The tackle shops that serve our charter-boat customers want a right-hand conventional reel for salt water: revolving spool, sitting on top of the rod, for dropping baits deep and hauling up strong fish. I see 30,000 a year. It has to leave the factory at 55 euros or less, because the shops won't go over 200 at the till. It must clamp into the usual reel seats for 20 to 26 mm, which want a foot 70 mm long and 19 mm wide, and take the standard 8 x 5 mm handle hole so that people can swap arms.

What anglers ask for: at least 90 N of drag on a full spool, set by hand while a fish is running, and the setting must survive letting line out. At least a metre of line per turn of the handle when full. Room for 250 m of 0.55 mm line, which must never get trapped behind the spool. One thumb lets the spool run free, with under 15 N, and there's a light brake for the drop and a sound when a fish takes line from a rod in a holder. The handle must not run backward; if whatever holds it slips, something else has to catch it within a sixth of a turn. Big men will haul on the knob with 150 N. Ready to fish, with line on, I want it under 850 g. It gets soaked in salt spray every day and hosed down if it's lucky.

We have a general metalworking and plastics plant: machining, grinding, presswork, welding, pressure and investment casting, forging, sintering, extrusion, moulding of plastics and rubber, wire forming, heat treatment, painting, plating and anodising. Catalogue parts come from the usual bearing, spring and fastener houses.

# The design

**What the fish and the hand ask for**

A full spool is 60 mm across the line, so 90 N of drag is 2.7 N m at the spool. A metre per turn needs a ratio of at least 5.3; I take 6.2, which gives π × 60 × 6.2 = 1,169 mm and leaves something as the spool empties. The drag then asks for 90 × 0.030 × 6.2 = 16.7 N m at the handle's shaft. The other large load is 150 N on the knob, well out to one side of the foot. I also allow for a rough 80 N shove on the free-spool lever.

**Where the drag sits**

One choice is a friction disc on the end of the spool, squeezed by a lever. With one lining at a mean radius of 25 mm and friction of 0.2, it needs 90 × 30 / (0.2 × 25) = 540 N of thrust, carried through the spool's bearings, and the same lever would free the spool, so each drop would disturb the setting. I put the drag in the main gear instead and set it with a star-shaped nut on the drive shaft. The squeeze runs from star to ratchet to a shoulder of that shaft and never reaches the case. Letting line out leaves the star alone.

The gear turns freely on the shaft. One fabric lining lies under it and three lie in its 40 mm recess, between washers that turn alternately with shaft and gear. The inner linings are narrow, 30 to 39.4 mm, and rub at a mean radius of 17.4 mm; full washers down to the shaft would rub at 14. The one underneath rubs at 12.8. At 1,530 N and friction 0.2 the torque is 0.2 × 1,530 × (3 × 17.4 + 12.8) = 19.9 N m, or 107 N in the line. Four disc springs in series give 1.3 mm of travel, so on a 0.75 mm thread the drag builds up over 1.8 turns. A wave washer keeps the star loaded when the discs are slack.

**Gears, and a spool that can run free**

Ten and 62 straight teeth of module 0.8 put the shafts 28.8 mm apart. Module 1 would make that 36 mm and, with the larger gear, the case some 13 mm longer. The price is tooth pressure: 107 × 30 / 4 = 800 N at the pinion's pitch circle. Both gears are therefore 420 stainless, turned, hobbed and hardened, and the pinion is shifted by 0.55 so that ten teeth are not undercut.

To free the spool I could slide the pinion out of mesh, but that takes more than the 8.1 mm of shared face. Instead the teeth stay in mesh and the pinion comes off two flats at the end of the spool shaft. These engage by 2 mm; a yoke lifts the pinion 2.55 mm and clears them by 0.55. The pinion runs in its own bronze bushes at head and tail, so the spool shaft carries no tooth force and turns on two small ball bearings.

The lever swings 90 degrees. A cam under it drives a sheet slide whose ramps raise the yoke; two springs put it back once socket and flats line up. A toggle spring holds the lever at either end. The yoke is glass-filled nylon, with oblong eyes because it swells in water.

For the drop, a knurled cap presses on a loose rod through the pinion, and so on the shaft, which bears on a bronze pad at the far end. The balls take none of that thrust. A toothed wheel on the shaft and a sprung pawl on a button make the sound.

**Keeping the handle from running back**

A ratchet alone would let the handle knock back by up to a tooth. A bought 16 x 22 x 16 mm roller clutch, rated 20.5 N m, locks almost at once on a sleeve keyed to the shaft. Behind it an eight-tooth ratchet and sprung pawl catch within 45 degrees.

The clutch's rating wants a 58 HRC track. The sleeve is of 420 like the other hardened pieces, which falls short of that, so before release it must change to 440C at 58 HRC, at the price of a second steel and hardening route.

**Case, foot and spool**

A frame milled from solid would suit a few hundred reels, but not 55 euros at 30,000 a year. Frame and both side plates are die cast in aluminium A380, with draft, walls near 2 mm apart from the frame's thicker rings, and stock only where they are machined. Zinc would cast finer, but the frame's wall and the cover, each about 6,300 mm² and 2 mm thick, would go from 68 to 167 g and take the reel to about 860 g. The frame is one piece, so the seats for both shafts are bored in one set-up. Two ribs carry the handle's load from the rings to a saddle, where four countersunk screws hold a 316 stainless foot arched for the reel seats.

I leave out a level wind: it would add a geared screw and a line guide in the spray, against the cost aim. The angler spreads the line with a finger.

The spool is forged and turned from 6061. Its flanges are 65 mm across and run in a 65.6 mm bore, a gap of 0.3 mm, and their ends are hollow, so that the bearing housing reaches inside.

The star is forged brass. The handle arm is blanked from 420 and chromed, with an 85 mm crank radius, and is bent 6 mm back toward the case. The knob is rubber on a nylon core, turning on a riveted 8 mm pin of 316. At 150 N, some 43 mm up, the pin sees 150 × 43 / 50 = 129 MPa where it leaves the arm.

Against salt, the cast lever is painted, the spool is anodised and bronze bushes pressed in aluminium are tinned. Frame and side plates need paint too, which isn't in the model yet. The case is not sealed; it drains at its lowest point. Bearings, clutch, disc springs, dowels, clip, O-ring and screws are catalogue parts.

**Putting it together**

The foot goes on first, then the frame's bearing, bushes, posts and dowels. Drive shaft, ratchet, pawl, slide, yoke with pinion, gear and drag stack all drop in from the right. The cover, already carrying its bushes, clutch, cam and lever, closes on the dowels with the cam's peg in the slide, and takes six screws. Disc springs, star and handle follow. The spool goes in from the left, then the left plate with the clicker, then rod and cap, and last the line.

**Against the brief**

- Drag of 90 N: met by calculation for dry linings, 107 N at friction 0.2; wet linings need 0.17 and are to be tested. At that setting the 19.9 N m is only just inside the clutch's 20.5 on a 58 HRC track, and friction above 0.206 passes it. The pawl is the reserve, but the star's squeeze must be limited or a stronger clutch fitted. I estimate 1,900 MPa on the gear flanks there. That 420 lasts at this isn't shown: work out the flanks' life, and widen the gears if it is short.
- Setting by hand: to be tested. I estimate 27 N on one arm of the star at 44 N of drag, but 56 N at 90 and 66 N at the top; if that is too stiff, the star needs longer arms, and the bend in the handle arm must move outward to clear them. The setting survives free spool: met.
- A metre per turn: met, 1,169 mm.
- 250 m of 0.55 mm line: met. The space up to 60 mm is about 92,000 mm³, and 92,000 / 0.55² gives 304 m.
- Line behind the spool: met, 0.3 mm of gap against 0.55 mm line.
- Free spool under 15 N: to be tested; I estimate 9 to 11 N. The lever can balance within about 4 degrees of its middle, where the flats may still catch by 0.3 mm, so the slide's ramps must lift sooner.
- Brake and sound: both there. The cap is the only brake; there is no centrifugal one.
- No running back: not yet met, as the clutch's rating doesn't hold on the 420 sleeve. On a 58 HRC track the clutch is rated for more than the 16.7 N m of the 90 N target, to be tested in its aluminium seat. Second catch: met, 45 degrees against 60.
- 150 N on the knob: to be tested. I estimate 125 MPa in the frame, where the alloy yields at 160, so the margin is thin, and fatigue from repeated hauling has yet to be worked out.
- Under 850 g: met at about 760 g with line. Clutch, sleeve and thick drive shaft take some of that.
- Reel seat and handle hole: met, 70 x 19 mm and 8 x 5 mm.
- Salt: to be tested. The handle arm depends on its chrome, and the knob's end play shrinks as the nylon soaks; the swelling has to be reckoned against the 0.9 mm drawn.
- 55 euros: not costed, which must be done piece by piece before tooling is ordered. Die castings, blanked sheet parts, a catalogue clutch and no level wind serve it.

design.py (build123d, millimetres) builds the pieces and their assembly, and ends with product, the parts list, where each made piece names the folder of its shop programs. Its other words: bodies: what moves as one, the first standing still; joins: how the copies of a body hold; joints: a tree, each at 0 in the pose drawn; holds_by: the pair that keeps a setting, or hand, or load; stops: copies that meet at the end of a range; loops: pins that close a linkage; couples: gears, screws, belts and cables; followers: pushed along until they touch; springs: their two ends; order: each copy with the way it comes from, and how far; show: about six seconds of the product at work; stands: false if it is held, hung or bolted down; mounted: what a wall, door or bench holds; comes_out: pulls right out; along: threaded on before the wire is fixed; pushed: stays until it is moved on; bends: pressed aside as the other moves; in_place: wound, tied or threaded where it sits; yearly: how many are made in a year; spec: the ratings, loads, sizes and flows of such a product; tolerances: datums, sizes and fits that matter, by piece. Part 1 of 2:

FILE: design.py
"""Star drag fishing reel, right hand, 6.2 : 1."""

from functools import cache
from math import acos, asin, atan2, copysign, cos, degrees, hypot, pi, radians, sin, tan

from build123d import *


# z runs along the spool to the handle, from the seam of frame and right plate.
# In frame, foot and left plate x points to the rod tip; in the gear case it points to the drive shaft.
SUB = Mode.SUBTRACT
UP = (Align.CENTER, Align.CENTER, Align.MIN)


def polar(r, angle, about=(0, 0)):
    return about[0] + r * cos(radians(angle)), about[1] + r * sin(radians(angle))


# Gears
MODULE, PINION_TEETH, GEAR_TEETH = 0.8, 10, 62
SHIFT, BACKLASH, TIP_CUT = 0.55, 0.05, 0.16  # the pinion's tips are cut back to a land of 0.35
DRIVE = (MODULE * (PINION_TEETH + GEAR_TEETH) / 2, 0)
CASE_ANGLE = -23  # the drive shaft lies ahead of the spool and below it

# Castings and fits
WALL, STOCK, DRAFT, ROOT = 2, 0.4, 2, 0.6
KNURLED, PRESSED, TIGHT, SNUG = 0.06, 0.04, 0.025, 0.01  # interference of knurls, plain bushes, roller clutch and ball bearings
# Knurled seats are drawn plain

# Frame
RIM_R, LOBE_R, BORE_R = 40, 33, 32.8
FRAME_W, FRAME_DRAFT = 64.5, 0.6
LEFT_R = RIM_R - FRAME_W * tan(radians(FRAME_DRAFT))
WINDOW_W, WINDOW_R, WINDOW_EDGE = 48.4, 2, 1.8
BAR_TOP, BAR_BOTTOM, BAR_INSIDE = -1.3, -14.5, 33.2  # the front bar mirrors the rear one
BRIDGE_W, POCKET_W = 28, 11  # under the spool; the pocket lies between the foot's screws
SADDLE_W, SADDLE_H, RIB_H, RIB_END_W = BRIDGE_W - 3, 3.5, 7.5, 4  # two ribs carry the handle's load from the rings to the foot
FLOOR_Z, BACK_Z = -2.5, -4.5  # the wall that carries the mechanism
DRAIN = polar(27.7, -90 - CASE_ANGLE, DRIVE)  # at the lowest point of the gear case

# Screws
SCREW_D, SCREW_HOLE, SCREW_SEAT = 2.5, 2.9, 5.8
SCREW_CIRCLE, BOSS_R, TAP_DEPTH = 35.5, 3.2, 6
RIM_SCREWS = [polar(SCREW_CIRCLE, a) for a in (141, 219)]
LEFT_SCREWS = [polar(SCREW_CIRCLE, a) for a in (45, 135, 225, 315)]
LOBE_SCREWS = [polar(29.3, a, DRIVE) for a in (45, -45)]  # driven from the back
DOWELS, DOWEL_D, DOWEL_L = [polar(SCREW_CIRCLE, a) for a in (105, 255)], 3, 8  # they set the right plate on the frame

# Foot: fits the hoods of a 20 to 26 mm reel seat
FOOT_L, FOOT_W, FOOT_T, FOOT_R = 70, 19, 2, 12
FOOT_TIP_W, FOOT_TAPER = 13, 11
FOOT_Y, FOOT_Z = -40.5, -32.5
FOOT_SEAT = Pos(0, FOOT_Y, FOOT_Z) * Rot(-90, 0, 0)
FOOT_PITCH, FOOT_SPLAY, FOOT_SINK, FOOT_TAP = 18, 23, 5.5, 7.5  # two rows of ISO 7046 screws, square to the arch
FOOT_SCREWS = [Pos(x, 0, -FOOT_R - FOOT_T) * Rot(a, 0, 0) * Pos(Z=FOOT_R) * Rot(180, 0, 0)
               for x in (-FOOT_PITCH / 2, FOOT_PITCH / 2) for a in (FOOT_SPLAY, -FOOT_SPLAY)]

# Right plate
PLATE_H, PLATE_EDGE = 11, 1.8
DOME_Z, DOME_R, DOME_REAR = 18.5, 30.5, (10, 27.5)
TOWER_D, TOWER_Z, CAP_BOSS_Z = 22, 27.5, 20
HOUSING_R, HOUSING_Z, HOUSING_SLOPE = 14.5, (9.1, 23), 2.3  # the roller clutch's boss at the tower's foot

# Left plate
LEFT_RIM_H, LEFT_EDGE_H, SEAM = 5, 6.3, 0.4
LEFT_H, LEFT_FLAT_R = 10, 20  # its outer face
LEFT_SEAT_H, SPIGOT_H = 5.5, 2

# Spool and shaft
SPOOL_Z, SPOOL_W, FLANGE_R = -31, 51.4, 32.5
FULL_R, LINE_R, LINE_EDGE_R, LINE_TURNS = 30, 26.5, 24, 32
ARBOR_R, HUB_W, SPOOL_BORE = 9, 35.6, 9
BEARING, LEFT_BEARING, BEARING_W = (8, 10.6, 16), (5, 6.9, 11), 5  # 688 and 685: bore, inner ring, outside
BEARING_Z, LEFT_BEARING_Z, END_PLAY = -11.3, -71.5, 0.3
THRUST_PAD, PAD_Z = (8, 0.5), LEFT_BEARING_Z - 0.9  # the shaft's left end runs on it, so that the balls take no thrust
KNURL_LAND, SPOOL_COLLAR = 8, 11.5  # the knurl that holds the spool, and the collar that it is pressed against
DOG, DOG_Z, DOG_L = (7, 5), -6.2, 2  # the shaft ends in flats for the pinion
ROD_D, ROD_L = 3, 32  # a loose rod in the pinion carries the cap's thrust to the shaft
TIP_Z = DOG_Z + DOG_L + ROD_L

# Tension cap
CAP_D, CAP_Z, CAP_H = 16.5, 20.6, 10
KNURL_STARTS, KNURL_PITCH, KNURL_DEPTH = 36, 2, 0.15  # a cut diamond knurl; the pitch is along the axis
KNURL_Z, KNURL_L = 0.5, 8
CAP_THREAD, FINE_PITCH, BUSH_D, BUSH_Z = 12, 0.75, 13, 15.9
SEAL_Z, SEAL_BORE = 21.9, 12.6  # the O-ring, squeezed by a fifth, keeps the cap's setting
PAD_W, PAD_T, DISC_D, DISC_T = 8.4, 1, 11, 0.5  # the rubber pad is square, so that it can spread in the bore

# Clicker: it holds about 1.5 N of line
WHEEL_R, WHEEL_ROOT, WHEEL_TEETH, WHEEL_BORE = 11.5, 9.3, 14, 6.5
WHEEL_Z, WHEEL_W = LEFT_BEARING_Z + BEARING_W + 0.4, 3.5
CLICK_AT, CLICK_ANGLE, CLICK_TRAVEL = 20, 70, 3  # the button, switched off
CLICK_SHANK, CLICK_STUD, CLICK_PAD_H, CLICK_PLAY = 5.2, 4.4, 8.6, 0.15
CLICK_NOSE, CLICK_TAIL, CLICK_EYE_R, CLICK_KNOB_R, CLICK_PAWL_T, CLICK_SWING = 6.5, 7, 3.8, 1.8, 1.5, 28
CLICK_T, CLICK_RING_R, CLICK_RING_W = 0.8, 20, 2.6  # a flat ring spring; its pointed jaws centre the pawl, and snap it on and off
JAW_AT, JAW_ANGLE, CLICK_PRELOAD = CLICK_AT + CLICK_TAIL - CLICK_TRAVEL / 2, 40, 0.3
CLICK_SCREWS = [(JAW_AT - 2 * CLICK_RING_R - 2.5, y) for y in (4.2, -4.2)]

# Drive shaft and anti-reverse
RATCHET_KEY, KEY, NECK, HANDLE_KEY = (16, 12.5), (12, 8), (10, 8), (8, 5)  # diameter, across flats; 8 x 5 is the standard handle hole
KEY_PLAY, NUT_THREAD, NUT_PITCH, RELIEF_D, RELIEF_W = 0.15, 5, 0.5, 4.2, 1.1
SHAFT_BUSH, SHAFT_BUSH_Z = (RATCHET_KEY[0], 19, 2.7), -3.6  # at the shaft's foot: bore, outside, height
RATCHET_Z, RATCHET_T, RATCHET_R, RATCHET_ROOT = -0.8, 2, 19.5, 17
RATCHET_TEETH, HOOK = 8, 2  # the tips lead the roots by HOOK degrees, which draws the pawl in
PAWL_R, PAWL_ANGLE, PAWL_LEAD = 28, 112, 47  # its post, seen from the drive shaft; the post leads the tip by PAWL_LEAD degrees
PAWL_AT, PAWL_TURN = polar(PAWL_R, PAWL_ANGLE, DRIVE), PAWL_ANGLE - PAWL_LEAD
PAWL_POST_D, PAWL_POST_Z, PAWL_BOSS_R, PAWL_BACK = 7, 3.2, 4.8, 3.2
CLIP, CLIP_Z, GROOVE_W = (6, 12, 0.7), RATCHET_Z + RATCHET_T + 0.15, 0.75  # DIN 6799 6 keeps the pawl on: groove, outside, thickness
SLEEVE_D, CLUTCH_D, CLUTCH_W, CLUTCH_Z = 16, 22, 16, 7.9
CLUTCH_TOP, SHAFT_FLOAT = CLUTCH_Z + CLUTCH_W, 0.3  # the shaft floats between the ratchet's face and the sleeve's shoulder
SLEEVE_NECK, SLEEVE_TOP = 13, 28.1
SLEEVE_BUSH_D, SLEEVE_BUSH_Z, LIP_D, LIP_Z = 17, CLUTCH_TOP + 0.2, 15.2, 26.5  # the bush stands against a lip of the tower

# Drag: squeezed with 1,530 N, four dry linings of friction 0.2 give 20 N m
LINING_BORE, LINING_D, LINING_T = 30, 39.4, 0.5
WASHER_D, KEYED_T, EARED_T, PRESSURE_T = 39.2, 1, 0.6, 2
DISH, DISH_R = 1.2, (11.7, 14.3)  # the pressure washer is dished, to make room for the roller clutch
GEAR_Z = RATCHET_Z + RATCHET_T + LINING_T
GEAR_W, GEAR_WEB, RECESS_D = 10.9, 1.8, 40
GEAR_STEP, GEAR_STEP_R = 2.4, 21.5  # under its teeth the gear is turned down, to clear the pawl's post
GEAR_BUSH_D, GEAR_BUSH_PROUD = 15, 0.2
EARS, EAR_AT, EAR_D, EAR_FLOOR = 4, 19.2, 5, 3.3
STACK_Z = [GEAR_Z + GEAR_WEB + below for below in (0, LINING_T + KEYED_T, 2 * LINING_T + KEYED_T + EARED_T)]
SLEEVE_Z = STACK_Z[2] + LINING_T - DISH + PRESSURE_T
DISC_SPRING, DISC_CONE, DISCS = (10.2, 20, 1.1), 0.12, 4  # DIN 2093 A20 in series, each squeezed from a cone of 0.45 to the greatest drag
STAR_WASHER_Z, STAR_WASHER_D, STAR_WASHER_T = SLEEVE_TOP + DISCS * (DISC_SPRING[2] + DISC_CONE), 18, 0.8
WAVE_T, THRUST_T = 0.2, 0.5  # the wave washer is drawn flat; 1.2 high when free, it keeps the star loaded once the discs are slack
STAR_SEAT_Z = STAR_WASHER_Z + STAR_WASHER_T + WAVE_T + THRUST_T

# Star and handle
STAR_ARMS, STAR_R, STAR_TIP_R, STAR_ROOT_R = 5, 32.5, 3.4, 11.5
STAR_T, STAR_Z, STAR_HUB_Z = 4, 37, 28.3
STAR_BOSS_D, STAR_TOP = 16, 39.5
CRANK_R, ARM_T, ARM_W, ARM_Z = 85, 4, 11, 42
ARM_HUB_R, ARM_TAIL, EYE_R = 8, 11, 7.3
JOG_AT, JOG, JOG_ANGLE, JOG_R = 35.5, 6, 33, 6
NUT_AF, NUT_H, NUT_HEX_H = 10, 8, 3.5
SEAT_D, SEAT_T, STUB_L = 15, 0.6, 5.3  # the washer under the arm, and the thread in the nut
LOCK_AT, LOCK_T, NUT_ANGLE = 11.5, 0.8, 7.5  # laid either way up, the lock plate's twelve points fit the nut every 15 degrees

# Knob; its rows are height, half length, half width
COLLAR_D, COLLAR_H, KNOB_L, KNOB_GAP = 14.5, 4.5, 60.5, 0.3
KNOB_ROWS = [(COLLAR_H, 7.2, 7.2), (9, 7.3, 7.3), (14, 7.8, 7.6), (19, 9, 8.2), (24, 11.7, 9.3), (28, 15.5, 10.5), (31, 21, 11.5), (34, 27, 12.5),
             (38, 31, 13.4), (43, 32.7, 14), (48, 32, 14), (53, 28.5, 13.2), (56.5, 23.5, 11.8), (59, 16.5, 9.6), (KNOB_L, 7.5, 7)]
RIVET_HEAD = (11.5, 1.2)
PIN_D, PIN_L, PIN_FLANGE, PIN_END = 8, 36, (11, 2.5), (6, 20)  # flange and thin end: diameter, height
CORE_D, PLUG_D = 12, 9.4
LEDGE_Z = PIN_L - KNOB_GAP - 0.8  # the core's end play under the washer lets the nylon swell in water

# Free-spool lever
PIVOT, LEVER_ANGLE, SWING = (-24, 0), 132, 90
LEVER_L, LEVER_Z, LEVER_T, LEVER_HUB_R = 25.5, 11.6, 6.4, 6
THUMB = (7, 9, 16.5)

# Free-spool clutch
CAM_R, CAM_Z, CAM_T, CAM_PLAY = 8.5, -1.2, 4.2, 0.2
CAM_KEY, CAM_KEY_H, CAM_TAP_Z = (8, 5), 3.5, 7
CAM_BUSH = (CAM_KEY[0] + 0.15, 10, 8)  # of acetal: bore, which closes by 0.1 as it is pressed in, seat, length
CAM_BUSH_FIT = 0.08  # its interference, of which half is left at -20 C
CAM_BUSH_Z = LEVER_Z - CAM_PLAY - CAM_BUSH[2]
DEAD_CENTRE, HOOK_R, ANCHOR_R = 80, 10.5, 22  # the toggle: seen from the cam, its hook swings to either side of its anchor
HOOK_AT, ANCHOR = polar(HOOK_R, DEAD_CENTRE - SWING / 2, PIVOT), polar(ANCHOR_R, DEAD_CENTRE, PIVOT)
HOOK_HOLE, HOOK_TOP, ANCHOR_Z = 1.9, 5.9, 4.6
LUG_R, LUG_W, STOP_R, STOP_D = 13.5, 5.4, 12.6, 6
STOPS = [polar(STOP_R, DEAD_CENTRE + s * (SWING / 2 + degrees(asin((LUG_W + STOP_D) / 2 / STOP_R))), PIVOT) for s in (1, -1)]
THROW, PEG_D = 5.5, 3.5
PEG_AT, STROKE = polar(THROW, 270 - SWING / 2, PIVOT), 2 * THROW * sin(radians(SWING / 2))
SLIDE_T, SLIDE_W, SLIDE_TAIL, FORK = 1, 22.6, -32.5, 5.8
LIFT, RAMP_ANGLE, RAMP_FOOT = 2.7, 32, -0.75  # the pinion is off the flats before the toggle's dead centre
POSTS, POST_D, POST_Z, POST_SCREW_Z = [(3, 16), (3, -16)], 5, 15.8, 17.8
YOKE_EYE_H, SPRING_SEAT_Z = 5, 14.5
YOKE_SWELL = 0.2  # the yoke's eyes are oblong, so that the nylon can swell in water

# Pinion: its head runs in a bush of the frame and its tail in the cap bush
HEAD_D, NECK_D, NECK_PLAY, TAIL_D, BUSH_PLAY = 10, 6.3, 0.15, 6.5, 0.06
NECK_Z, TEETH_Z, PINION_TOP, TAIL_Z = -2.2, 4.5, 12.8, 22.5
PINION_BORE, SOCKET, SOCKET_DEPTH = ROD_D + 0.2, (DOG[0] + 0.4, DOG[1] + 0.2, 1), DOG_L + END_PLAY + 0.1

# Wire springs: wire, coil radius, whole turns, way round, middle of the coil, height of the first leg, radius of the hooks' bends,
# and each leg's tip with its hook
TOGGLE = dict(wire=1.5, r=5.2, turns=3, way=-1, at=(-9.5, 21), z=2.6, bend=2.2, legs=[(ANCHOR, 5), (HOOK_AT, -5)])
PAWL_SPRING = dict(wire=0.5, r=5.7, turns=1, way=-1, at=(0, 0), z=FLOOR_Z + 0.35, bend=1.5,
                   legs=[(polar(9, 140, polar(5.7, 50)), 0), ((PAWL_BACK + 0.25, -11), 2.3)])
PAWL_STOP = polar(7.5, 140 + PAWL_TURN, polar(PAWL_SPRING["r"] - 1.8, 50 + PAWL_TURN, PAWL_AT))

TILT, AXIS_HEIGHT = 15.8, 52.3
CRANK_ANGLE, STAR_ANGLE, KNOB_ANGLE = 230, 142, -30


def outline(*corners):
    """A flat face through corners (x, y) or (x, y, radius)."""
    with BuildSketch() as sketch:
        Polygon(*[c[:2] for c in corners], align=None)
        for x, y, radius in [c for c in corners if len(c) == 3]:
            fillet(sketch.vertices().sort_by_distance((x, y, 0))[0], radius)
    face = sketch.face()
    return face if face.normal_at().Z > 0 else -face


def pad(length, width, radius):
    return outline(*[(x * length / 2, y * width / 2, radius) for x, y in ((1, 1), (-1, 1), (-1, -1), (1, -1))])


def half_section(*corners):
    """Half the section of a round piece, through corners (r, z) or (r, z, radius)."""
    return Plane.XZ * outline(*corners)


def egg(x0, r0, x1, r1):
    """Two circles on the x axis and their common tangents."""
    lean = degrees(acos((r0 - r1) / (x1 - x0)))
    a, b, c, d = polar(r0, lean, (x0, 0)), polar(r0, -lean, (x0, 0)), polar(r1, -lean, (x1, 0)), polar(r1, lean, (x1, 0))
    with BuildSketch() as sketch:
        with BuildLine():
            ThreePointArc(a, (x0 - r0, 0), b)
            Line(b, c)
            ThreePointArc(c, (x1 + r1, 0), d)
            Line(d, a)
        make_face()
    return sketch.face()


def keyed(size, play=0):
    """A circle with two flats along x."""
    with BuildSketch() as sketch:
        Circle((size[0] + play) / 2)
        Rectangle(2 * size[0], size[1] + play, mode=Mode.INTERSECT)
    return sketch.face()


def pegs(places, r, start, end, draft=0):
    """Round bosses or holes of radius r at the height start, which widen by the draft toward end."""
    far, way = r + abs(end - start) * tan(radians(draft)), (0, 0, end - start)
    planes = [Plane((x, y, start), z_dir=way) for x, y in places]
    return [Solid.make_cone(r, far, abs(end - start), p) if draft else Solid.make_cylinder(r, abs(end - start), p) for p in planes]


def prism(face, start, end, angle=0):
    """A face drawn from the height start to end, narrowing by the draft angle."""
    base = Plane((0, 0, start), z_dir=(0, 0, end - start))
    solid = Solid.extrude(Pos(Z=start) * face, (0, 0, end - start))
    return solid.draft(solid.faces() - solid.faces().filter_by(Plane.XY), base, angle) if angle else solid


def level(part, z):
    """The edges that lie at that height."""
    return part.edges().filter_by(lambda e: all(abs((e @ k).Z - z) < 1e-3 for k in (0, 0.4, 1)))


def turned(places, angle):
    return [polar(hypot(x, y), degrees(atan2(y, x)) + angle) for x, y in places]


def in_case(places):
    """Places of the gear case, as the frame has them."""
    return turned(places, CASE_ANGLE)


def teeth(count, shift, cut=0):
    """An involute wheel of 20 degrees, with a tooth on the x axis."""
    pitch_r, alpha = MODULE * count / 2, radians(20)
    base, root, tip = pitch_r * cos(alpha), pitch_r - MODULE * (1.25 - shift), pitch_r + MODULE * (1 + shift) - cut
    half = (MODULE * (pi / 2 + 2 * shift * tan(alpha)) - BACKLASH) / (2 * pitch_r) + tan(alpha) - alpha
    start = max(base, root)
    flank = [(r, degrees(half - tan(acos(base / r)) + acos(base / r))) for r in (start, (2 * start + tip) / 3, tip)]
    with BuildSketch() as sketch:
        with BuildLine():
            for a in [360 * k / count for k in range(count)]:
                for side in (1, -1):
                    ThreePointArc(*[polar(r, a + side * w) for r, w in flank])
                    if root < base:
                        Line(polar(root, a + side * flank[0][1]), polar(base, a + side * flank[0][1]))
                RadiusArc(polar(tip, a + flank[2][1]), polar(tip, a - flank[2][1]), tip)
                RadiusArc(polar(root, a + 360 / count - flank[0][1]), polar(root, a + flank[0][1]), root)
        make_face()
    return sketch.face()


def ring(bore, outside, thickness):
    """A washer; its bore is a diameter or a keyed face."""
    with BuildPart() as part:
        with BuildSketch():
            Circle(outside / 2)
            add(bore, mode=SUB) if isinstance(bore, Face) else Circle(bore / 2, mode=SUB)
        extrude(amount=thickness)
    return part.part


def bush(bore, outside, height):
    """A plain bush, with a lead-in at its foot."""
    r = outside / 2
    with BuildPart() as part:
        revolve(half_section((bore / 2, 0), (r - 0.3, 0), (r, 0.4), (r, height), (bore / 2, height)))
    return part.part


# Body

def window(x0, x1, y0, y1):
    """The room that a slide leaves in the frame: drafted from y0 out to y1, with round corners."""
    z0, z1 = SPOOL_Z - WINDOW_W / 2, SPOOL_Z + WINDOW_W / 2
    with BuildPart() as part:
        add(Plane.XZ * prism(outline((x0, z0), (x1, z0), (x1, z1), (x0, z1)), -y0, -y1, -FRAME_DRAFT))
        fillet(part.edges().filter_by(lambda e: abs(e.center().Y - y1) > 1), WINDOW_R)
    return part.part


def frame_core():
    """The room for the spool, round the bearing housing."""
    housing, nose, end = BEARING[2] / 2 + WALL, BEARING_Z - 1.2, -FRAME_W - 1
    with BuildPart() as part:
        revolve(Rot(0, 0, 90) * half_section((0, nose), (housing, nose), (housing + 0.3, BACK_Z, ROOT), (BORE_R - 1, BACK_Z, ROOT),
                                             (BORE_R - 0.2, end), (0, end)))
    return part.part

@cache
def frame_casting():
    slope, far = tan(radians(FRAME_DRAFT)), RIM_R + 10
    with BuildPart() as part:
        revolve(Rot(0, 0, -90) * half_section((0, -FRAME_W - STOCK), (LEFT_R - STOCK * slope, -FRAME_W - STOCK), (RIM_R + BACK_Z * slope, BACK_Z),
                                              (0, BACK_Z)))
        add([window(-far, far, BAR_TOP, far), *[window(s * BRIDGE_W / 2, s * far, BAR_BOTTOM, -far) for s in (1, -1)]], mode=SUB)
        skin = part.faces().filter_by(GeomType.CONE).sort_by(SortBy.AREA)[-1]
        chamfer([e for wire in skin.inner_wires() for e in wire.edges()], WINDOW_EDGE)
        add([window(s * BRIDGE_W / 2, s * BAR_INSIDE, 5, -far) for s in (1, -1)], mode=SUB)
        # saddle for the foot, in two ribs that taper out to the rings; the bridge is cored between them
        crest = Plane.XZ.offset(SADDLE_H - FOOT_Y) * Pos(0, FOOT_Z) * pad(SADDLE_W, FOOT_W - 1, 2)
        base = Plane.XZ.offset(SADDLE_H - FOOT_Y - RIB_H) * Pos(0, SPOOL_Z) * pad(SADDLE_W + 2 * RIB_H * tan(radians(DRAFT)), WINDOW_W + 2, 2)
        loft([crest, base], ruled=True)
        with Locations((0, FOOT_Y - FOOT_R - FOOT_T, FOOT_Z)):
            Cylinder(FOOT_R + FOOT_T, FOOT_L, rotation=(0, 90, 0), mode=SUB)
        wide, narrow, rib, end = SADDLE_W / 2 - RIB_END_W, POCKET_W / 2, FOOT_W / 2 - 2, WINDOW_W / 2 - 1
        side = [(wide, SPOOL_Z - end), (narrow, FOOT_Z - rib), (narrow, FOOT_Z + rib), (wide, SPOOL_Z + end)]
        pocket = outline(*[(x, z, 1.5) for x, z in side], *[(-x, z, 1.5) for x, z in side[::-1]])
        add(Plane.XZ * prism(pocket, BORE_R + WALL, far, -DRAFT), mode=SUB)
        fillet(part.edges().filter_by(lambda e: all(abs((e @ k).Y + BORE_R + WALL) < 1e-3 for k in (0, 0.4, 1))), ROOT)
        add(pegs([(0, 0)], BEARING[2], BACK_Z, SPOOL_Z))
        add(frame_core(), mode=SUB)
        # gear case wall with its rim, bosses and the slide's guides
        turn = Rot(0, 0, CASE_ANGLE)
        add(turn * prism(egg(0, RIM_R + BACK_Z * slope, DRIVE[0], LOBE_R + BACK_Z * slope), BACK_Z, STOCK, -FRAME_DRAFT))
        add(turn * prism(egg(0, RIM_R - 3, DRIVE[0], LOBE_R - 3), FLOOR_Z, 1, -DRAFT), mode=SUB)
        fillet(level(part, FLOOR_Z), ROOT)
        add(pegs(in_case(RIM_SCREWS + LOBE_SCREWS + DOWELS), BOSS_R, STOCK, FLOOR_Z, DRAFT))
        add(pegs(in_case([DRIVE]), SHAFT_BUSH[1] / 2 + WALL, RATCHET_Z - 0.4, FLOOR_Z, DRAFT))
        add(pegs(in_case(POSTS), POSTS[0][1] - SLIDE_W / 2 - 0.35, STOCK, FLOOR_Z, DRAFT))
        fillet([e for e in level(part, FLOOR_Z) if e.is_closed], ROOT)
        add(pegs(in_case([PAWL_AT]), PAWL_BOSS_R, RATCHET_Z + STOCK, FLOOR_Z, DRAFT))
        add(pegs(in_case([PAWL_AT]), PAWL_POST_D / 2 + 0.3, PAWL_POST_Z, RATCHET_Z, DRAFT))
        add(pegs(in_case([PAWL_STOP]), 1.5, RATCHET_Z - STOCK, FLOOR_Z, DRAFT))
        # a rest that keeps the toggle spring's hook in the right plate
        add(pegs(in_case([ANCHOR]), TOGGLE["bend"] + 0.6, TOGGLE["z"] - TOGGLE["wire"] / 2 - 0.3, FLOOR_Z, DRAFT))
        with BuildSketch(Plane.XY.offset(FLOOR_Z)):
            with Locations(turn):
                with Locations(*[(PIVOT[0] - 2, s * (SLIDE_W / 2 - 2 * SLIDE_T + 1.2)) for s in (1, -1)]):
                    SlotOverall(10, 2)
        extrude(amount=0.8 * SLIDE_T)
        # cored seats, and room for the end of the cam's peg
        add(pegs([(0, 0)], BEARING[2] / 2 - 0.7, BEARING_Z + STOCK, FLOOR_Z, DRAFT), mode=SUB)
        add(pegs([(0, 0)], BEARING[2] / 2 - 1.5, BEARING_Z - 1.2, BEARING_Z + STOCK, DRAFT), mode=SUB)
        add(pegs(in_case([DRIVE]), SHAFT_BUSH[1] / 2 - 0.5, SHAFT_BUSH_Z + STOCK, 0, DRAFT), mode=SUB)
        add(pegs(in_case([PIVOT]), THROW + PEG_D / 2 + 0.5, FLOOR_Z - 0.7, FLOOR_Z, 10), mode=SUB)
    return part.part


def make_frame():
    with BuildPart() as part:
        add(frame_casting())
        split(bisect_by=Plane.XY.offset(-FRAME_W))
        with BuildSketch():
            Circle(2 * RIM_R)
            with Locations(*in_case([PAWL_AT])):
                Circle(PAWL_BOSS_R, mode=SUB)
            with Locations(*in_case([ANCHOR])):
                Circle(BOSS_R, mode=SUB)
        extrude(amount=1, mode=SUB)
        with Locations(*in_case([PAWL_AT])):
            add(Pos(Z=RATCHET_Z) * ring(PAWL_POST_D - 0.04, 2 * PAWL_BOSS_R + 1, PAWL_POST_Z - RATCHET_Z), mode=SUB)
            add(Pos(Z=CLIP_Z) * ring(*CLIP[:2], GROOVE_W), mode=SUB)
        with BuildSketch(Plane.XY.offset(BACK_Z)):
            Circle(BORE_R)
            Circle(ARBOR_R + 3, mode=SUB)
        extrude(amount=-FRAME_W, mode=SUB)
        add(pegs([(0, 0)], (BEARING[2] - SNUG) / 2, BEARING_Z, 0) + pegs(in_case([DRIVE]), SHAFT_BUSH[1] / 2, SHAFT_BUSH_Z, 0), mode=SUB)
        for places, d in ((POSTS, POST_D), (LOBE_SCREWS + [DRAIN], SCREW_HOLE), (DOWELS, DOWEL_D - 0.02)):
            add(pegs(in_case(places), d / 2, 0, BACK_Z), mode=SUB)
        add(pegs(in_case(RIM_SCREWS[:1]), SCREW_D / 2, 0, SPOOL_Z) + pegs(in_case(RIM_SCREWS[1:]), SCREW_D / 2, 0, -TAP_DEPTH), mode=SUB)
        add(pegs(LEFT_SCREWS, SCREW_D / 2, -FRAME_W, TAP_DEPTH - FRAME_W), mode=SUB)
        with Locations(*[FOOT_SEAT * place for place in FOOT_SCREWS]):
            Cylinder(SCREW_D / 2, 2 * (FOOT_T + FOOT_TAP), mode=SUB)
    return part.part


CAM_BORE = (CAM_BUSH_Z + CAM_PLAY, PLATE_H)
CORED = [((0, 0), BUSH_D, DOME_Z - WALL, CAP_BOSS_Z), (PIVOT, CAM_BUSH[1], *CAM_BORE)]  # from outside
TOWER_SEATS = [(CLUTCH_D - TIGHT, CLUTCH_TOP), (SLEEVE_BUSH_D, LIP_Z), (LIP_D + 0.2, TOWER_Z)]  # from inside: diameter, end


@cache
def right_plate_casting():
    lean, inset = STOCK * tan(radians(DRAFT)), WALL * tan(pi / 8)
    with BuildPart() as room:
        add(prism(egg(0, RIM_R - WALL, DRIVE[0], LOBE_R - WALL), -STOCK, PLATE_H - WALL, DRAFT))
        fillet(room.edges().group_by(Axis.Z)[-1], 0.8)
        add(prism(egg(DOME_REAR[0], DOME_REAR[1] - inset, DRIVE[0], DOME_R - inset), PLATE_H - WALL, DOME_Z - WALL, 45))
        fillet(room.edges().group_by(Axis.Z)[-1], 5)
        # bosses, spring seats and the cam's stops
        add(pegs(RIM_SCREWS + LOBE_SCREWS + DOWELS, BOSS_R, -STOCK, DOME_Z, 1), mode=SUB)
        add(pegs(STOPS, STOP_D / 2 - 0.1, 0.3, DOME_Z, DRAFT), mode=SUB)
        add(pegs([PIVOT], CAM_BUSH[1] / 2 + 1.6, CAM_BORE[0], PLATE_H, DRAFT), mode=SUB)
        add(pegs([ANCHOR], 2.5, ANCHOR_Z, PLATE_H, DRAFT), mode=SUB)
        add(pegs(POSTS, POST_D / 2 + 1.5, SPRING_SEAT_Z, DOME_Z, DRAFT), mode=SUB)
        add(pegs([DRIVE], HOUSING_R - 0.2, HOUSING_Z[0], DOME_Z, DRAFT), mode=SUB)
        fillet([e for e in level(room, PLATE_H - WALL) + level(room, DOME_Z - WALL) if e.is_closed], ROOT)
    with BuildPart() as part:
        add(prism(egg(0, RIM_R + lean, DRIVE[0], LOBE_R + lean), -STOCK, PLATE_H, DRAFT))
        fillet(part.edges().group_by(Axis.Z)[-1], PLATE_EDGE)
        add(prism(egg(*DOME_REAR, DRIVE[0], DOME_R), PLATE_H, DOME_Z, 45))
        fillet(part.edges().group_by(Axis.Z)[-1], 5 + WALL)
        add(pegs([DRIVE], TOWER_D / 2, TOWER_Z, DOME_Z - 1, DRAFT) + pegs([(0, 0)], CAP_D / 2, CAP_BOSS_Z, DOME_Z - 1, DRAFT))
        with Locations(DRIVE):
            add(revolve(half_section((0, DOME_Z - 1), (HOUSING_R + 0.2, DOME_Z - 1), (HOUSING_R, HOUSING_Z[1], 1.5),
                                     (TOWER_D / 2, HOUSING_Z[1] + HOUSING_SLOPE), (0, HOUSING_Z[1] + HOUSING_SLOPE)), mode=Mode.PRIVATE))
        fillet([e for e in level(part, DOME_Z) if e.is_closed], 1)
        add(room.part, mode=SUB)
        add(pegs(POSTS, SCREW_SEAT / 2, POST_SCREW_Z, DOME_Z + 1, 10) + pegs(RIM_SCREWS, SCREW_D / 2 - 0.1, PLATE_H, -STOCK, 1.2), mode=SUB)
        for place, d, low, high in CORED:
            add(pegs([place], d / 2 - 0.25, high, low, -1.5), mode=SUB)
        add(pegs([DRIVE], CLUTCH_D / 2 - 0.7, CLUTCH_TOP - STOCK, HOUSING_Z[0], 1.5) + pegs([DRIVE], LIP_D / 2 - 0.3, TOWER_Z, DOME_Z, DRAFT), mode=SUB)
    return part.part


def make_right_plate():
    with BuildPart() as part:
        add(right_plate_casting())
        split(bisect_by=Plane.XY)
        for place, d, low, high in CORED:
            add(pegs([place], d / 2, low, high), mode=SUB)
        for d, end in TOWER_SEATS:
            add(pegs([DRIVE], d / 2, HOUSING_Z[0], end), mode=SUB)
        add(pegs(DOWELS, DOWEL_D / 2 + 0.015, 0, DOWEL_L / 2 + 0.5), mode=SUB)
        add(pegs(RIM_SCREWS + POSTS, SCREW_HOLE / 2, 0, DOME_Z) + pegs(LOBE_SCREWS, SCREW_D / 2, 0, TAP_DEPTH + 1.5), mode=SUB)
        add(pegs(POSTS, POST_D / 2 + 0.15, SPRING_SEAT_Z, POST_Z) + pegs([ANCHOR], HOOK_HOLE / 2, 0, PLATE_H - WALL), mode=SUB)
    return part.part


LEFT_BOSS_H = -FRAME_W - LEFT_BEARING_Z - BEARING_W
CLICK_SEAT, CLICK_TURN = CLICK_PAD_H - LEFT_H, Rot(0, 0, CLICK_ANGLE)
CLICK_SLOT = CLICK_TURN * Pos(CLICK_AT - CLICK_TRAVEL / 2)
CLICK_BOSSES = turned(CLICK_SCREWS, CLICK_ANGLE)


def dish(depth, *rim):
    """Half the section of a shallow dome: a flat, an arc, and the corners of its rim."""
    with BuildSketch() as sketch:
        with BuildLine():
            TangentArc((LEFT_FLAT_R, -depth), rim[0], tangent=(1, 0))
            Polyline(*rim, (0, rim[-1][1]), (0, -depth), (LEFT_FLAT_R, -depth))
        make_face()
    return Plane.XZ * sketch.face()


@cache
def left_plate_casting():
    """z = 0 is its seat on the frame; the dome lies below."""
    rim, inside, spigot = LEFT_R - 0.5, LEFT_R - WALL - 0.3, BORE_R + STOCK
    # a ring rib, whose end is the spigot
    rib = half_section((spigot - WALL - 0.2, -LEFT_EDGE_H - 1), (spigot + 0.4, -LEFT_EDGE_H - 1), (spigot, SPIGOT_H - 0.9), (spigot - 0.9, SPIGOT_H),
                       (spigot - WALL + 0.3, SPIGOT_H))
    with BuildPart() as room:
        revolve(dish(LEFT_H - WALL, (inside - 0.4, -4.4), (inside, STOCK)))
        revolve(rib, mode=SUB)
        fillet(room.edges().filter_by(lambda e: e.length > 2 * pi * (LEFT_FLAT_R + 1) and (e @ 0).Z < 0), ROOT)
        with PolarLocations(0, len(LEFT_SCREWS), start_angle=45):
            add(prism(Pos(SCREW_CIRCLE + 1.5) * pad(9, 8.6, 0.5), STOCK, -LEFT_H, -DRAFT), mode=SUB)
    with BuildPart() as part:
        revolve(dish(LEFT_H, (rim - 1.3, -LEFT_EDGE_H), (rim, -LEFT_RIM_H), (LEFT_R, STOCK)))
        add(room.part, mode=SUB)
        revolve(rib)
        add(pegs(LEFT_SCREWS, SCREW_SEAT / 2, -LEFT_SEAT_H, -LEFT_H, 3) + pegs(LEFT_SCREWS, SCREW_D / 2 - 0.1, -LEFT_SEAT_H, STOCK, DRAFT), mode=SUB)
        # bearing boss; the click button's pad and slot, and a rib and two bosses for the click spring
        add(pegs([(0, 0)], LEFT_BEARING[2] / 2 + WALL, -LEFT_BOSS_H, 1 - LEFT_H, DRAFT))
        fillet(level(part, WALL - LEFT_H).sort_by(SortBy.LENGTH)[0], ROOT)
        add(pegs([(0, 0)], LEFT_BEARING[2] / 2 - 0.6, STOCK - LEFT_BOSS_H - BEARING_W, 0, DRAFT), mode=SUB)
        add(prism(CLICK_SLOT * pad(CLICK_SHANK + CLICK_TRAVEL + 2 * WALL, CLICK_SHANK + 2 * WALL, 3), CLICK_SEAT, 1 - LEFT_H, -DRAFT))
        add(prism(CLICK_TURN * Pos(JAW_AT - 0.5) * pad(WALL, 18, 0.8), CLICK_SEAT, 1.5 - LEFT_H, -DRAFT))
        add(pegs(CLICK_BOSSES, BOSS_R - 0.3, CLICK_SEAT, 1 - LEFT_H, DRAFT))
        with BuildSketch(mode=Mode.PRIVATE) as slot:
            SlotOverall(CLICK_SHANK + CLICK_TRAVEL, CLICK_SHANK + 0.2)
        add(prism(CLICK_SLOT * slot.face(), CLICK_SEAT, -LEFT_H, -DRAFT), mode=SUB)
    return part.part


def make_left_plate():
    with BuildPart() as part:
        add(left_plate_casting())
        add([ring(2 * BORE_R - 0.06, 2 * RIM_R, SPIGOT_H), Pos(Z=-SEAM) * ring(2 * (LEFT_R - SEAM), 2 * RIM_R, SEAM)], mode=SUB)
        add(pegs([(0, 0)], (LEFT_BEARING[2] - SNUG) / 2, -LEFT_BOSS_H - BEARING_W, 0) + pegs(LEFT_SCREWS, SCREW_HOLE / 2, 0, -LEFT_H), mode=SUB)
        add(pegs([(0, 0)], THRUST_PAD[0] / 2 + 0.15, PAD_Z + FRAME_W, 0) + pegs(CLICK_BOSSES, SCREW_D / 2, CLICK_SEAT, CLICK_SEAT - 5), mode=SUB)
    return part.part


def foot_plan():
    end, full = FOOT_L / 2, FOOT_L / 2 - FOOT_TAPER
    half = [(full, -FOOT_W / 2, 15), (end, -FOOT_TIP_W / 2, 2.5), (end, FOOT_TIP_W / 2, 2.5), (full, FOOT_W / 2, 15)]
    return half + [(-x, -y, r) for x, y, r in half]


def make_foot():
    """z = 0 is the crest of its back."""
    with BuildPart() as part:
        with BuildSketch(Plane.YZ):
            with Locations((0, -FOOT_R - FOOT_T)):
                Circle(FOOT_R + FOOT_T)
                Circle(FOOT_R, mode=SUB)
        extrude(amount=FOOT_L, both=True)
        extrude(outline(*foot_plan()), FOOT_R, both=True, mode=Mode.INTERSECT)
        with Locations(*FOOT_SCREWS):
            CounterSinkHole(SCREW_HOLE / 2, FOOT_SINK / 2, FOOT_T + 1, 90)
    return part.part


# Spool

FLANGE_FACE = ((FLANGE_R, 21), (ARBOR_R, 14.4))  # the cone that the line lies against


def make_spool():
    """z = 0 is its middle."""
    end, hub = SPOOL_W / 2, HUB_W / 2
    half = [(*FLANGE_FACE[1], 4), (*FLANGE_FACE[0], 2.5), (FLANGE_R, end), (FLANGE_R - 1.5, end), (FLANGE_R - 1.5, end - 3, 1), (ARBOR_R + 2.5, hub),
            (SPOOL_BORE / 2 + 0.5, hub), (SPOOL_BORE / 2, hub - 0.5)]
    with BuildPart() as part:
        revolve(half_section(*half, *[(r, -z, *rest) for r, z, *rest in half[::-1]]))
    return part.part


def make_line():
    """The wound braid: a barrel, with a ridge for each turn that shows."""
    (r1, z1), (r0, z0) = FLANGE_FACE
    edge = z0 + (z1 - z0) * (LINE_EDGE_R - r0) / (r1 - r0)
    crown = lambda k, rise=0: (LINE_R - (LINE_R - LINE_EDGE_R) * (2 * k / LINE_TURNS - 1) ** 2 + rise, edge * (2 * k / LINE_TURNS - 1))
    with BuildPart() as part:
        with BuildSketch(Plane.XZ):
            with BuildLine():
                for k in range(LINE_TURNS):
                    ThreePointArc(crown(k), crown(k + 0.5, 0.07), crown(k + 1))
                FilletPolyline(crown(LINE_TURNS), (r0, z0), (r0, -z0), crown(0), radius=4)
            make_face()
        revolve()
    return part.part


JOURNALS = [LEFT_BEARING[0] - 0.02, SPOOL_BORE - 0.02, BEARING[0] - 0.02]  # of the spool shaft, ground; the second pilots the spool
SHAFT_START, SHOULDER_Z, WAIST_Z = PAD_Z + THRUST_PAD[1], WHEEL_Z - 0.1, (WHEEL_Z + WHEEL_W, SPOOL_Z - HUB_W / 2)
HUB_Z, COLLAR_Z = SPOOL_Z + HUB_W / 2, BEARING_Z - END_PLAY
LAND_Z = (HUB_Z - 3 - KNURL_LAND, HUB_Z - 3)


def make_spool_shaft():
    """Knurled under the click wheel, and on a short land under the spool."""
    (left, pilot, right), wheel, land = [d / 2 for d in JOURNALS], (WHEEL_BORE + KNURLED) / 2, (SPOOL_BORE + KNURLED) / 2
    dog, root, end, waist, relief = DOG[0] / 2, DOG_Z - END_PLAY, DOG_Z + DOG_L, 3.75, pilot - 0.2
    with BuildPart() as part:
        revolve(half_section((0, SHAFT_START), (left - 0.4, SHAFT_START), (left, SHAFT_START + 0.4), (left, SHOULDER_Z), (wheel - 0.3, SHOULDER_Z),
                             (wheel, SHOULDER_Z + 0.4), (wheel, WAIST_Z[0]), (waist, WAIST_Z[0]), (waist, WAIST_Z[1] - 0.7), (pilot, WAIST_Z[1]),
                             (pilot, LAND_Z[0]), (land, LAND_Z[0]), (land, LAND_Z[1]), (relief, LAND_Z[1]), (relief, HUB_Z), (SPOOL_COLLAR / 2, HUB_Z),
                             (SPOOL_COLLAR / 2, COLLAR_Z - 0.4), (4.9, COLLAR_Z - 0.4), (4.9, COLLAR_Z), (right, COLLAR_Z), (right, root - 0.2),
                             (right - 0.2, root), (dog, root), (dog, end - 0.3), (dog - 0.3, end), (0, end)))
        with Locations(*[(0, s * (DOG[1] / 2 + 2), root) for s in (1, -1)]):
            Box(10, 4, 5, align=UP, mode=SUB)
    return part.part


def make_thrust_pad():
    with BuildPart() as part:
        Cylinder(THRUST_PAD[0] / 2, THRUST_PAD[1], align=UP)
    return part.part


PINION_BUSH_Z = BEARING_Z + BEARING_W


def make_pinion_bush():
    """It keeps the right bearing in its seat, and touches its outer ring only."""
    bore, seat, top = HEAD_D / 2, (BEARING[2] - SNUG + PRESSED) / 2, FLOOR_Z - 0.1 - PINION_BUSH_Z
    with BuildPart() as part:
        add(bush(HEAD_D, 2 * seat, top))
        add(pegs([(0, 0)], bore + 2, 0, 0.3), mode=SUB)
    return part.part

def make_cap_bush():
    """Knurled in the plate; it carries the pinion's tail, and its flange takes the cap's pull."""
    bore, seat, thread, top, roof = TAIL_D / 2, (BUSH_D + KNURLED) / 2, CAP_THREAD / 2, TIP_Z - 0.8, DOME_Z - WALL
    with BuildPart() as part:
        revolve(half_section((bore + 0.3, BUSH_Z), (seat + 1, BUSH_Z), (seat + 1, roof), (seat, roof), (seat, CAP_BOSS_Z - 0.2),
                             (thread + 0.2, CAP_BOSS_Z + 0.3), (thread + 0.2, SEAL_Z - 0.65), (5.5, SEAL_Z - 0.65), (5.5, SEAL_Z + 0.65),
                             (thread, SEAL_Z + 0.65), (thread, top - 0.5), (thread - 0.5, top), (bore, top), (bore, BUSH_Z + 0.3)))
    return part.part


CAP_FLOOR = TIP_Z + DISC_T + PAD_T - CAP_Z


def knurl():
    """A band of pyramids, four facets to each peak."""
    rows, around = 2 * KNURL_L // KNURL_PITCH, range(2 * KNURL_STARTS)
    point = lambda k, row: (*polar(CAP_D / 2 - KNURL_DEPTH * ((k + row) % 2), 180 * k / KNURL_STARTS), KNURL_Z + row * KNURL_PITCH / 2)
    facets = [[point(k, row), point(k + s, row), point(k, row + u)] for row in range(rows + 1) for k in around[row % 2::2] for s in (1, -1)
              for u in (1, -1) if 0 <= row + u <= rows]
    ends = [[point(k, row) for k in around] for row in (0, rows)]
    return Solid(Shell([Face(Wire.make_polygon(corners)) for corners in facets + ends]))


def cap(grip):
    r, skirt, core = CAP_D / 2 - KNURL_DEPTH - 0.1, SEAL_Z - CAP_Z + 1.4, CAP_THREAD / 2 - 0.4
    with BuildPart() as part:
        revolve(half_section((0, 0), (r - 0.2, 0), (r, 0.2), (r, CAP_H - 1.2), (r - 1.2, CAP_H), (0, CAP_H)))
        add(grip)
        revolve(half_section((0, 0), (SEAL_BORE / 2 + 0.25, 0), (SEAL_BORE / 2, 0.4), (SEAL_BORE / 2, skirt), (CAP_THREAD / 2, skirt),
                             (CAP_THREAD / 2, CAP_FLOOR - 1.2), (core, CAP_FLOOR - 1.2), (core, CAP_FLOOR), (0, CAP_FLOOR)), mode=SUB)
    return part.part


def make_cap():
    return cap(knurl())


def make_cap_pad():
    return prism(pad(PAD_W, PAD_W, 1), 0, PAD_T)


def make_thrust_disc():
    with BuildPart() as part:
        Cylinder(DISC_D / 2, DISC_T, align=UP)
    return part.part


def make_click_wheel():
    pitch = 360 / WHEEL_TEETH
    with BuildPart() as part:
        extrude(outline(*[(*polar(r, pitch * (k + f)), 0.5) for k in range(WHEEL_TEETH)
                          for r, f in ((WHEEL_R + 0.35, 0), (WHEEL_ROOT, 0.5))]), WHEEL_W)
        Hole(WHEEL_BORE / 2)
    return part.part


CLICK_PAWL_Z = CLICK_PAD_H + CLICK_PLAY
CLICK_STUD_Z = CLICK_PAWL_Z + CLICK_PAWL_T + CLICK_PLAY


def make_click_button():
    r, stud = CLICK_SHANK / 2, CLICK_STUD / 2
    with BuildPart() as part:
        revolve(half_section((0, -2.4), (5.8, -2.4, 1.6), (6, 0), (r + CLICK_PAD_H * tan(radians(DRAFT)), 0), (r, CLICK_PAWL_Z), (stud, CLICK_PAWL_Z),
                             (stud, CLICK_STUD_Z), (0, CLICK_STUD_Z)))
        add(pegs([(0, 0)], 0.78, -0.5, CLICK_STUD_Z, 0.6), mode=SUB)
    return part.part


def make_click_pawl():
    """Its nose points to the wheel; the knob on its tail lies in the spring's jaws."""
    with BuildPart() as part:
        with BuildSketch():
            add(egg(0.7 - CLICK_NOSE, 0.7, 0, CLICK_EYE_R))
            Rectangle(CLICK_TAIL, 2, align=(Align.MIN, Align.CENTER))
            with Locations((CLICK_TAIL, 0)):
                Circle(CLICK_KNOB_R)
            fillet(vertices().filter_by(lambda v: abs(abs(v.Y) - 1) < 0.01 and v.X > 0), 0.6)
            Circle(CLICK_STUD / 2 + 0.08, mode=SUB)
        extrude(amount=CLICK_PAWL_T)
    return part.part


def make_click_spring():
    """Drawn free: its jaws stand closer than the knob between them."""
    slope, half = tan(radians(JAW_ANGLE)), 3.8
    gap = (CLICK_KNOB_R - CLICK_PRELOAD) / cos(radians(JAW_ANGLE)) - slope * CLICK_TRAVEL / 2
    heel = gap + slope * half
    with BuildPart() as part:
        with BuildSketch():
            with Locations((JAW_AT - CLICK_RING_R, 0)):
                Circle(CLICK_RING_R + CLICK_RING_W / 2)
                Circle(CLICK_RING_R - CLICK_RING_W / 2, mode=SUB)
            with Locations((JAW_AT, 0)):
                Rectangle(4 * half, 2 * heel, mode=SUB)
            for s in (1, -1):
                add(outline((JAW_AT, s * gap, 0.5), (JAW_AT + half - 1, s * (heel - slope), 0.8), (JAW_AT - 1.5, s * (heel + 4)),
                            (JAW_AT - half, s * (heel + 4)), (JAW_AT - half, s * heel, 0.8)))
            add(Pos(CLICK_SCREWS[0][0]) * pad(7, 15, 3))
            with Locations(*CLICK_SCREWS):
                Circle(SCREW_HOLE / 2 - 0.1, mode=SUB)
        extrude(amount=CLICK_T)
    return part.part


def bend_of(x0, x1, y, radius, thickness):
    """A right-angled bend along x, which turns up from the edge y of a sheet on z = 0."""
    with BuildPart() as part:
        with BuildSketch(Plane.YZ.offset(x0)):
            with Locations((y, radius + thickness)):
                Circle(radius + thickness)
                Circle(radius, mode=SUB)
                Rectangle(10, 10, align=(Align.MIN, Align.MAX), mode=Mode.INTERSECT)
        extrude(amount=x1 - x0)
    return part.part


# Drive and drag

SEAT_Z, SHAFT_END = ARM_Z - SEAT_T, ARM_Z + ARM_T + STUB_L
JOURNAL_Z = (RATCHET_Z + RATCHET_T - 0.1, STACK_Z[0] + 0.05)  # round, for the gear
KEY_TOP, THREAD_Z, STUB_Z, FOOT_END = SLEEVE_Z, STAR_SEAT_Z - 1.5, ARM_Z + ARM_T - 0.3, SHAFT_BUSH_Z + 0.2
FLATS = [(RATCHET_KEY, RATCHET_Z, JOURNAL_Z[0]), (KEY, JOURNAL_Z[1], SEAT_Z), (HANDLE_KEY, SEAT_Z, STUB_Z)]
FOOT_D, JOURNAL_D = SHAFT_BUSH[0] - BUSH_PLAY, KEY[0] - BUSH_PLAY  # ground


def make_drive_shaft():
    """The ratchet rests where the first flats begin; the star's thread ends at the handle's seat."""
    foot, key, neck, handle, stub = FOOT_D / 2, JOURNAL_D / 2, NECK[0] / 2 - 0.01, HANDLE_KEY[0] / 2 - 0.01, NUT_THREAD / 2
    with BuildPart() as part:
        revolve(half_section((0, FOOT_END), (foot - 0.3, FOOT_END), (foot, FOOT_END + 0.3), (foot, JOURNAL_Z[0]), (key, JOURNAL_Z[0]),
                             (key, KEY_TOP - 0.3), (key - 0.3, KEY_TOP), (neck, KEY_TOP, 0.4), (neck, SEAT_Z - 0.3), (neck - 0.3, SEAT_Z), (handle, SEAT_Z),
                             (handle, STUB_Z), (RELIEF_D / 2, STUB_Z), (RELIEF_D / 2, STUB_Z + RELIEF_W), (stub, STUB_Z + RELIEF_W),
                             (stub, SHAFT_END - 0.4), (stub - 0.4, SHAFT_END), (0, SHAFT_END)))
        for (_, across), start, end in FLATS:
            with Locations(*[(0, s * (across / 2 + 2), start) for s in (1, -1)]):
                Box(2 * KEY[0], 4, end - start, align=UP, mode=SUB)
    return part.part


def make_shaft_bush():
    """Knurled outside; the ratchet runs on its top."""
    return bush(SHAFT_BUSH[0], SHAFT_BUSH[1] + KNURLED, SHAFT_BUSH[2])


def make_ratchet():
    pitch = 360 / RATCHET_TEETH
    with BuildPart() as part:
        with BuildSketch():
            add(outline(*[(*polar(r, pitch * k + a), c) for k in range(RATCHET_TEETH)
                          for r, a, c in ((RATCHET_R, -8, 3), (RATCHET_R, HOOK, 0.4), (RATCHET_ROOT, 0, 0.4))]))
            add(Rot(0, 0, CRANK_ANGLE - PAWL_TURN) * keyed(RATCHET_KEY, KEY_PLAY), mode=SUB)
        extrude(amount=RATCHET_T)
    return part.part


PAWL_TIP = polar(-PAWL_R, PAWL_LEAD, (RATCHET_ROOT, 0.05))


def make_pawl():
    (x, y), (out, up) = PAWL_TIP, polar(RATCHET_R, HOOK, (-RATCHET_ROOT, 0))
    with BuildPart() as part:
        with BuildSketch():
            add(outline((x, y, 0.5), (PAWL_BACK, y + (PAWL_BACK - x) * up / out, 1), (PAWL_BACK, 0), (x, 0)))
            Circle(PAWL_POST_D / 2 + 3.1)
            Circle(PAWL_POST_D / 2 + 0.08, mode=SUB)
        extrude(amount=RATCHET_T)
    return part.part


def make_under_washer():
    return ring(GEAR_BUSH_D + 0.3, 2 * RATCHET_ROOT - 0.5, LINING_T)


def make_drag_washer():
    """Narrow, so that it rubs far from the shaft; the gear's recess centres it."""
    return ring(LINING_BORE, LINING_D, LINING_T)


def make_keyed_washer():
    return ring(keyed(KEY, KEY_PLAY), WASHER_D, KEYED_T)


def dished(low, high, r):
    """The pressure washer's section between two heights above its middle's underside, out to the radius r."""
    lean = tan(atan2(DISH, DISH_R[1] - DISH_R[0]) / 2)
    face = lambda z: [(0, z), (DISH_R[0] - z * lean, z, 3 * PRESSURE_T - z), (DISH_R[1] - z * lean, z + DISH, 2 * PRESSURE_T + z), (r, z + DISH)]
    return half_section(*face(low), *face(high)[::-1])


def make_pressure_washer():
    with BuildPart() as part:
        revolve(dished(0, PRESSURE_T, WASHER_D / 2))
        extrude(keyed(KEY, KEY_PLAY), 2 * PRESSURE_T, both=True, mode=SUB)
    return part.part


def make_eared_washer():
    with BuildPart() as part:
        with BuildSketch():
            Circle(WASHER_D / 2)
            with PolarLocations(EAR_AT, EARS):
                Circle(EAR_D / 2 - 0.15)
            fillet(vertices().filter_by(lambda v: abs(hypot(v.X, v.Y) - WASHER_D / 2) < 0.01), 0.4)
            Circle(LINING_BORE / 2 - 0.5, mode=SUB)
        extrude(amount=EARED_T)
    return part.part


def make_main_gear():
    with BuildPart() as part:
        Cylinder(GEAR_STEP_R, GEAR_STEP, align=UP)
        extrude(Pos(Z=GEAR_STEP) * teeth(GEAR_TEETH, -SHIFT), GEAR_W - GEAR_STEP, dir=(0, 0, 1))
        with Locations((0, 0, GEAR_W)):
            CounterBoreHole(GEAR_BUSH_D / 2, RECESS_D / 2, GEAR_W - GEAR_WEB)
            with PolarLocations(EAR_AT, EARS):
                Hole(EAR_D / 2, GEAR_W - EAR_FLOOR)
    return part.part


GEAR_BUSH_L = GEAR_WEB + 2 * GEAR_BUSH_PROUD


def make_gear_bush():
    """It also centres the under washer."""
    return bush(KEY[0], GEAR_BUSH_D + PRESSED, GEAR_BUSH_L)


def make_pinion():
    head, tail = (HEAD_D - BUSH_PLAY) / 2, (TAIL_D - BUSH_PLAY) / 2
    with BuildPart() as part:
        revolve(half_section((0, DOG_Z), (head - 0.3, DOG_Z), (head, DOG_Z + 0.3), (head, NECK_Z), (NECK_D / 2, NECK_Z), (NECK_D / 2, TEETH_Z),
                             (tail, TEETH_Z), (tail, TAIL_Z - 0.5), (tail - 0.5, TAIL_Z), (0, TAIL_Z)))
        extrude(Pos(Z=TEETH_Z) * teeth(PINION_TEETH, SHIFT, TIP_CUT), PINION_TOP - TEETH_Z, dir=(0, 0, 1))
        Hole(PINION_BORE / 2)
        add(prism(pad(*SOCKET), DOG_Z, DOG_Z + SOCKET_DEPTH), mode=SUB)
    return part.part


SLEEVE_L, TRACK_L, SLEEVE_RECESS = SLEEVE_TOP - SLEEVE_Z, SLEEVE_BUSH_Z - SHAFT_FLOAT - SLEEVE_Z, (KEY[0] + 0.4, 1.2)
TRACKS = [SLEEVE_D - 0.01, SLEEVE_NECK - BUSH_PLAY]  # ground: to h6 for the HF1616, whose sprung rollers ride on it, and with play for the bush


def sleeve_blank(stock=0):
    track, neck = [d / 2 + stock for d in TRACKS]
    with BuildPart() as part:
        revolve(half_section((0, 0), (track - 0.3, 0), (track, 0.3), (track, TRACK_L - 0.3), (track - 0.3, TRACK_L), (neck, TRACK_L),
                             (neck, SLEEVE_L - 0.3), (neck - 0.3, SLEEVE_L), (0, SLEEVE_L)))
        add(pegs([(0, 0)], SLEEVE_RECESS[0] / 2, 0, SLEEVE_RECESS[1]), mode=SUB)
    return part.part


def make_sleeve():
    """Its recess lets it follow the linings as they wear."""
    with BuildPart() as part:
        add(sleeve_blank())
        extrude(keyed(NECK, KEY_PLAY), SLEEVE_L, both=True, mode=SUB)
    return part.part


def make_sleeve_bush():
    """z = 0 is its inner end; its nose passes the tower's lip."""
    bore, seat, step, top = SLEEVE_NECK / 2, (SLEEVE_BUSH_D + PRESSED) / 2, LIP_Z - SLEEVE_BUSH_Z, TOWER_Z - SLEEVE_BUSH_Z
    with BuildPart() as part:
        revolve(half_section((bore, 0), (seat, 0), (seat, step - 0.4), (seat - 0.3, step), (LIP_D / 2, step), (LIP_D / 2, top), (bore, top)))
    return part.part


def make_star_washer():
    return ring(keyed(NECK, KEY_PLAY), STAR_WASHER_D, STAR_WASHER_T)
